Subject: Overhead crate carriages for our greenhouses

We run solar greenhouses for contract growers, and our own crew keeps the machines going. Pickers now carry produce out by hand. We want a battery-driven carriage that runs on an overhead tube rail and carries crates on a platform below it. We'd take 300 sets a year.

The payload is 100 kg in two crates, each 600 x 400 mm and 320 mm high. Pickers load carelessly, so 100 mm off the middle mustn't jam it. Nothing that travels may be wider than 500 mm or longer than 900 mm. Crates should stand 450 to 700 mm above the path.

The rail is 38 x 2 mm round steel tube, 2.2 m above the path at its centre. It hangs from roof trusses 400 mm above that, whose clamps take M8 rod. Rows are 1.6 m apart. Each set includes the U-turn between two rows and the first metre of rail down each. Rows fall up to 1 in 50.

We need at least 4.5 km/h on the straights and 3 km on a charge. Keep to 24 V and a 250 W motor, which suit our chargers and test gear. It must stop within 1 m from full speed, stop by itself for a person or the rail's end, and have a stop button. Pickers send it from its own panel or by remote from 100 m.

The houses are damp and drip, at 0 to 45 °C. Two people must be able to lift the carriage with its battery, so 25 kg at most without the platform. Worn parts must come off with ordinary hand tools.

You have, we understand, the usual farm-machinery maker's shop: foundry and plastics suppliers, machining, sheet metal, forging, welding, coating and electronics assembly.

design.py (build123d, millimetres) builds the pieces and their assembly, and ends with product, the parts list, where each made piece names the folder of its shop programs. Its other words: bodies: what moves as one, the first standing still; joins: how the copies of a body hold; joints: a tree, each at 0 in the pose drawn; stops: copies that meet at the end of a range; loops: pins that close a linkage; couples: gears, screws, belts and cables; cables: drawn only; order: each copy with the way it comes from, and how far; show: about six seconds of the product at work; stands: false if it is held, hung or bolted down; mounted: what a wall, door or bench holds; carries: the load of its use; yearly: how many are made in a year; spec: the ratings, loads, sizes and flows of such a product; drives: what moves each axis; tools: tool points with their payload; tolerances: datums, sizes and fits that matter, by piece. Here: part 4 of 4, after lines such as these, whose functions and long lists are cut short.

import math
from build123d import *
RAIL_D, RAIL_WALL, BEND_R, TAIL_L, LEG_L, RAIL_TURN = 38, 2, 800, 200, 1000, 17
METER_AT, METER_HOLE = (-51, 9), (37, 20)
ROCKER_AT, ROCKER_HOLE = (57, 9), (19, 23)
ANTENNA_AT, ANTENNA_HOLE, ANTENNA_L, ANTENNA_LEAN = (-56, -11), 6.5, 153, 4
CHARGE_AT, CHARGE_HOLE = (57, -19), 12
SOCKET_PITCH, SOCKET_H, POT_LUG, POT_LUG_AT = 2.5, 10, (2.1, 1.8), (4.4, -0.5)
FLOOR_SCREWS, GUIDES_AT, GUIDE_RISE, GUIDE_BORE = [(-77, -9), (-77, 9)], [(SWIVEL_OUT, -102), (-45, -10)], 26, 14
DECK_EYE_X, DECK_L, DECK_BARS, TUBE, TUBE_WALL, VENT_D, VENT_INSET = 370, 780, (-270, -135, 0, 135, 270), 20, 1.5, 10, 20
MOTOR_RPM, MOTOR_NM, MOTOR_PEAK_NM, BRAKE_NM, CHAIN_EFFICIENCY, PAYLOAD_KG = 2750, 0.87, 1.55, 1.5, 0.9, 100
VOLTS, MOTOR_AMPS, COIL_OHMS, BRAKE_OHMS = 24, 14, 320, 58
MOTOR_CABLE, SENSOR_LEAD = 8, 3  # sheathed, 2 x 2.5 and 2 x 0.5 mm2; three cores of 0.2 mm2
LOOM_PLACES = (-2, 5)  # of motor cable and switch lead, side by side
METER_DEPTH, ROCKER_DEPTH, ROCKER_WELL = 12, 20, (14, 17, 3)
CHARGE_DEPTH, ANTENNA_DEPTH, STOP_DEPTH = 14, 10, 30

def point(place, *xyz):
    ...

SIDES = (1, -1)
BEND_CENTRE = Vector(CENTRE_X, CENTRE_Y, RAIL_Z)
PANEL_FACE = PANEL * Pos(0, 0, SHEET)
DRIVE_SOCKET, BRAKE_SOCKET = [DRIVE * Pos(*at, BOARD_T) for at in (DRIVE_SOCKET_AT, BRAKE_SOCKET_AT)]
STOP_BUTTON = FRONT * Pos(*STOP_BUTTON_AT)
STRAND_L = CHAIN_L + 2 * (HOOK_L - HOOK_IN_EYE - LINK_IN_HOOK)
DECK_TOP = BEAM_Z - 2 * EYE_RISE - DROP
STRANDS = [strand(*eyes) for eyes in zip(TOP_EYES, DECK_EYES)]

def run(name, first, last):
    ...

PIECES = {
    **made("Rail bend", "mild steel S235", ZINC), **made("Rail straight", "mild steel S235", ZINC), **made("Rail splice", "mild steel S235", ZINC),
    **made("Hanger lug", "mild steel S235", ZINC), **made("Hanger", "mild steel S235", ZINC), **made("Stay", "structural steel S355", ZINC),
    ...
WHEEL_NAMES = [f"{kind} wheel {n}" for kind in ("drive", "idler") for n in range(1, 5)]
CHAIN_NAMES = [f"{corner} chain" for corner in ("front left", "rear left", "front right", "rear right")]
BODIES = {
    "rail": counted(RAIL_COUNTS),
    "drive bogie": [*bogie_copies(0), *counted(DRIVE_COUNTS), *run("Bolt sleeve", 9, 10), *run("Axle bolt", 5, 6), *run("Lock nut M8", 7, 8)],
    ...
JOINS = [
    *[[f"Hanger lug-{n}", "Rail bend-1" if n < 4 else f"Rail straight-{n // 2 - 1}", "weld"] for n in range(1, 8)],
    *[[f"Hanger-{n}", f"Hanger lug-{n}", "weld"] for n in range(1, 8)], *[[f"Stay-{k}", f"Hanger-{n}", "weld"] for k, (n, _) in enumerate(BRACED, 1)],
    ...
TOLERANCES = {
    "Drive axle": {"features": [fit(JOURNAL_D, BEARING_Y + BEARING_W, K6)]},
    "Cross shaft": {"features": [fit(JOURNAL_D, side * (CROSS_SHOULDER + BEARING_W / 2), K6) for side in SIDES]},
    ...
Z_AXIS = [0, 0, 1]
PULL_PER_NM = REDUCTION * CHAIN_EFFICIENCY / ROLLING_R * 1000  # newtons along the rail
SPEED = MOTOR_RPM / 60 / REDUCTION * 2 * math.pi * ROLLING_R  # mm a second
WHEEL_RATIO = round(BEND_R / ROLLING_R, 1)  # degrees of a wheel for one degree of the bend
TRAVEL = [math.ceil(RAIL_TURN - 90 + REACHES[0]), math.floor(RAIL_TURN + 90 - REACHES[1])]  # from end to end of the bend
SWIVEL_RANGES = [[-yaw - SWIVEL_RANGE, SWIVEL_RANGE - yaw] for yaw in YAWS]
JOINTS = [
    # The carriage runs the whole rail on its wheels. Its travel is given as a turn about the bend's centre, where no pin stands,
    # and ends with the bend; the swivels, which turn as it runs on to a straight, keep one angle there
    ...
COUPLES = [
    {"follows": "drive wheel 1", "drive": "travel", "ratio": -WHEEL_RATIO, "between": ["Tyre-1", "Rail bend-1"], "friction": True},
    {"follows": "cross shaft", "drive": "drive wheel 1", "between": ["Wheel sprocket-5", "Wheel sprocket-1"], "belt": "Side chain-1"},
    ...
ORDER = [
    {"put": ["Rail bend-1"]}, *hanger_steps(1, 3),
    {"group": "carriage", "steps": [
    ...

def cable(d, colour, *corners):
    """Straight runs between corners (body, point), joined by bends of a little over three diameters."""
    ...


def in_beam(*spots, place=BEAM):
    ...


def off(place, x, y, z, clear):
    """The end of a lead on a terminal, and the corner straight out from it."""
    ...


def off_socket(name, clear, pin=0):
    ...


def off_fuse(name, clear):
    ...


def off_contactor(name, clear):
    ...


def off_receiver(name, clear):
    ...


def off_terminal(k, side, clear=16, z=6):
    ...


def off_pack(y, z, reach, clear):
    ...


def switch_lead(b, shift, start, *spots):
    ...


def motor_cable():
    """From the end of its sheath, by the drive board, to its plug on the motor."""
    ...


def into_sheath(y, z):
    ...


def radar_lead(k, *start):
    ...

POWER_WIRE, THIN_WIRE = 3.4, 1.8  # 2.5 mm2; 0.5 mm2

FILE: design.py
# Supply rails
#   24 V power: battery (12 Ah, 30 A) - 30 A fuse - contactor (40 A) - drive board; 14 A running, 25 A peak, in 2.5 mm2 wire.
#   24 V control: battery - 2 A fuse - rocker switch - stop button - control board, 0.7 A. It feeds the contactor's coil, the brake, the gate
#     drivers, the sensors and the voltmeter, and charges the drive board's capacitors through 100 ohm before the contactor closes.
#   5 V: regulator on the control board, 0.03 A, for the microcontroller, the knobs and the receiver.
#   Charging: socket on the panel - the pack's fused charging port, 29.4 V 2 A.
# Loads and inputs
#   Motor: a bridge of four 120 A MOSFETs on the drive board, which also freewheel and brake; a four-core cable to its plug.
#   Stop button, rocker or a blown fuse take the whole control rail away: the bridge floats, the contactor opens and the brake falls in.
#     When the rail comes back the microcontroller starts afresh, and waits for a key.
#   Contactor coil: transistor on the control board.
#   Radars, and the proximity switches that count the hangers: one three-core lead each to an input of the control board.
#   There is no encoder. The time from one switch to the other gives the speed, and the duty is scaled to the battery's volts. The close pair
#     of hangers at a splice marks the bend, which is taken at half speed, and resets the count; the radars see the plates of the end stops.
#   Drive board: six-core lead for ground, control rail, enable, two PWM and current sense. Receiver: three-core lead in a four-way plug, and coax from the antenna.
CABLES = [
    cable(POWER_WIRE, "red", *off_pack(26, 62, 16, 13), *reversed(off_fuse("in", 30))),
    cable(POWER_WIRE, "red", *off_fuse("30 A", 39), *reversed(off_contactor("make", 25))),
    cable(POWER_WIRE, "red", *off_contactor("common", 19), *in_beam((-36, 30, 66)), *reversed(off_terminal(0, 1))),
    cable(POWER_WIRE, "black", *off_pack(34, 62, 16, 16), *reversed(off_terminal(0, -1, 38))),
    motor_cable(),
    *[cable(POWER_WIRE, colour, *off_terminal(1, side, 10), *into_sheath(-1.8 * side, -0.8)) for colour, side in (("red", -1), ("black", 1))],
    *[cable(THIN_WIRE, "white", *off(BRAKE_SOCKET, side * SOCKET_PITCH / 2, 0, SOCKET_H, 12 - side), *into_sheath(-side, 2)) for side in SIDES],
    cable(THIN_WIRE, "red", *off_fuse("2 A", 32), *reversed(off(PANEL_FACE, ROCKER_AT[0], ROCKER_AT[1] + 5, -ROCKER_DEPTH, -26))),
    cable(THIN_WIRE, "red", *off(PANEL_FACE, ROCKER_AT[0], ROCKER_AT[1] - 2, -ROCKER_DEPTH, -20), *reversed(off(STOP_BUTTON, 0, 3, -STOP_DEPTH, -9))),
    cable(THIN_WIRE, "red", *off(STOP_BUTTON, 0, -3, -STOP_DEPTH, -20), *reversed(off_socket("supply", 18, -0.5))),
    cable(THIN_WIRE, "black", *off_pack(30.5, 64.5, 16, 7), *in_beam((10, 27, 78), (-50, -14, 78)), *reversed(off_socket("supply", 24, 0.5))),
    cable(4, "black", *off(PANEL_FACE, *CHARGE_AT, -CHARGE_DEPTH, -42), *off_pack(-25, 31, 10, 0)[:1]),
    cable(THIN_WIRE, "yellow", *off_socket("coil", 26, -0.5), *in_beam((-52, 39, 60)), *reversed(off_contactor("coil plus", 13))),
    cable(THIN_WIRE, "blue", *off_contactor("coil minus", 28), *in_beam((-56, 40, 75)), *reversed(off_socket("coil", 32, 0.5))),
    cable(2, "black", *off(PANEL_FACE, METER_AT[0] - 12, METER_AT[1], -METER_DEPTH, -26), *reversed(off_socket("meter", 12))),
    cable(2, "black", *off(PANEL_FACE, *ANTENNA_AT, -ANTENNA_DEPTH, -39), *reversed(off_receiver("aerial", 17))),
    cable(SENSOR_LEAD, "grey", *off_receiver("data", 0)[:1], *reversed(off_socket("receiver", 22.4))),
    cable(4, "grey", *off_socket("drive", 42), *reversed(off(DRIVE_SOCKET, 0, 0, SOCKET_H, 40))),
    radar_lead(0, *off_socket("left radar", 16), *in_beam((-142, -32, 62), (-180, -36, 52))),
    radar_lead(1, *off_socket("right radar", 20), *in_beam((-50, -40, 91), (20, -66, 91), (70, -68, 24))),
    switch_lead(0, LOOM_PLACES[1], [*off_socket("left switch", 36), *in_beam((-165, 60, 60), (-185, 70, 26))], (GUIDES_AT[0][0] + LOOM_PLACES[1], GUIDES_AT[1][1]), (GUIDES_AT[1][0] - 6, GUIDES_AT[1][1])),
    switch_lead(1, 0, [*off_socket("right switch", 30), *in_beam((-71, 60, 91), (20, 70, 91), (70, 68, 24))], (GUIDES_AT[0][0], GUIDES_AT[0][1] + 12)),
]


def turned(centre, *angles):
    return Pos(centre) * Rot(*angles) * Pos(-centre)


def run_to(travel):
    return {"travel": travel, **{name: round(travel * WHEEL_RATIO) for name in WHEEL_NAMES[4:]}}


def sway(tilt):
    """The platform swung along the beam, with all four strands taut."""
    tops, feet = [place.position for place in STRANDS], [point(place, 0, 0, STRAND_L) for place in STRANDS]

    def moved(foot, angle):
        return point(turned(tops[1], 0, tilt, 0) * turned(feet[1], 0, angle, 0), *foot)

    def slant(strand):
        return math.degrees(math.atan2(-strand.X, -strand.Z))
    angle = -tilt
    for _ in range(4):
        here, on = ((moved(feet[3], angle + step) - tops[3]).length - STRAND_L for step in (0, 0.01))
        angle -= 0.01 * here / (on - here)
    return {"platform.tilt": round(angle, 3), **{f"{name}.tilt": round(slant(moved(foot, angle) - top) - slant(foot - top), 3) for name, top, foot in zip(CHAIN_NAMES, tops, feet)}}


SWAY = 2
SHOW = [
    {"move": run_to(TRAVEL[0]), "seconds": 1.2},
    {"move": {**run_to(TRAVEL[0] + 15), **sway(SWAY)}, "seconds": 0.4, "steady": True},
    {"move": {**run_to(TRAVEL[1] - 15), **sway(0)}, "seconds": 1.8, "steady": True},
    {"move": {**run_to(TRAVEL[1]), **sway(-SWAY)}, "seconds": 0.4, "steady": True},
    *[{"move": sway(tilt), "seconds": 0.4} for tilt in (0, SWAY / 2, 0)],
    {"move": run_to(0), "seconds": 1.8},
]

product = {
    "name": "Greenhouse rail-mounted automatic carriage",
    "yearly": 300,
    "pieces": PIECES,
    "bodies": BODIES,
    "joins": JOINS,
    "joints": JOINTS,
    "stops": [{"joint": joint, "at": at, "between": [f"Stop pin, thread lock-{n}", f"Bulkhead-{n}"]} for n, joint in enumerate(("drive swivel", "idler swivel"), 1) for at in SWIVEL_RANGES[n - 1]],
    # The rail guides the idler bogie by its wheels, as it does the drive bogie
    "loops": [{"between": ["idler bogie", "rail"], "at": BEND_CENTRE, "axis": Z_AXIS}],
    "couples": COUPLES,
    # 152 N of pull and 5.3 km/h, as torque and speed about the bend's centre. On a bend the controller halves the speed, or the load would swing out.
    "drives": [{"joint": "travel", "by": ["Motor-1", "Motor rotor-1"], "rated": math.floor(MOTOR_NM * PULL_PER_NM * BEND_R / 1000), "peak": math.floor(MOTOR_PEAK_NM * PULL_PER_NM * BEND_R / 1000),
                "speed": math.floor(math.degrees(SPEED / BEND_R)), "brake": True}],
    "tools": [{"on": "Platform bar-3", "at": [0, 0, DECK_TOP - TUBE], "payload_kg": PAYLOAD_KG}],
    "carries": [{"on": run("Platform bar", 1, 5), "newtons": 981}],
    "tolerances": TOLERANCES,
    "cables": CABLES,
    "order": ORDER,
    "show": SHOW,
    "stands": False,
    "mounted": run("Hanger", 1, 7) + run("Stay", 1, 6),
    "spec": {"grams": 41100, "volts": VOLTS, "watts": 250, "use": "greenhouse, damp", "celsius": [0, 45]},
}
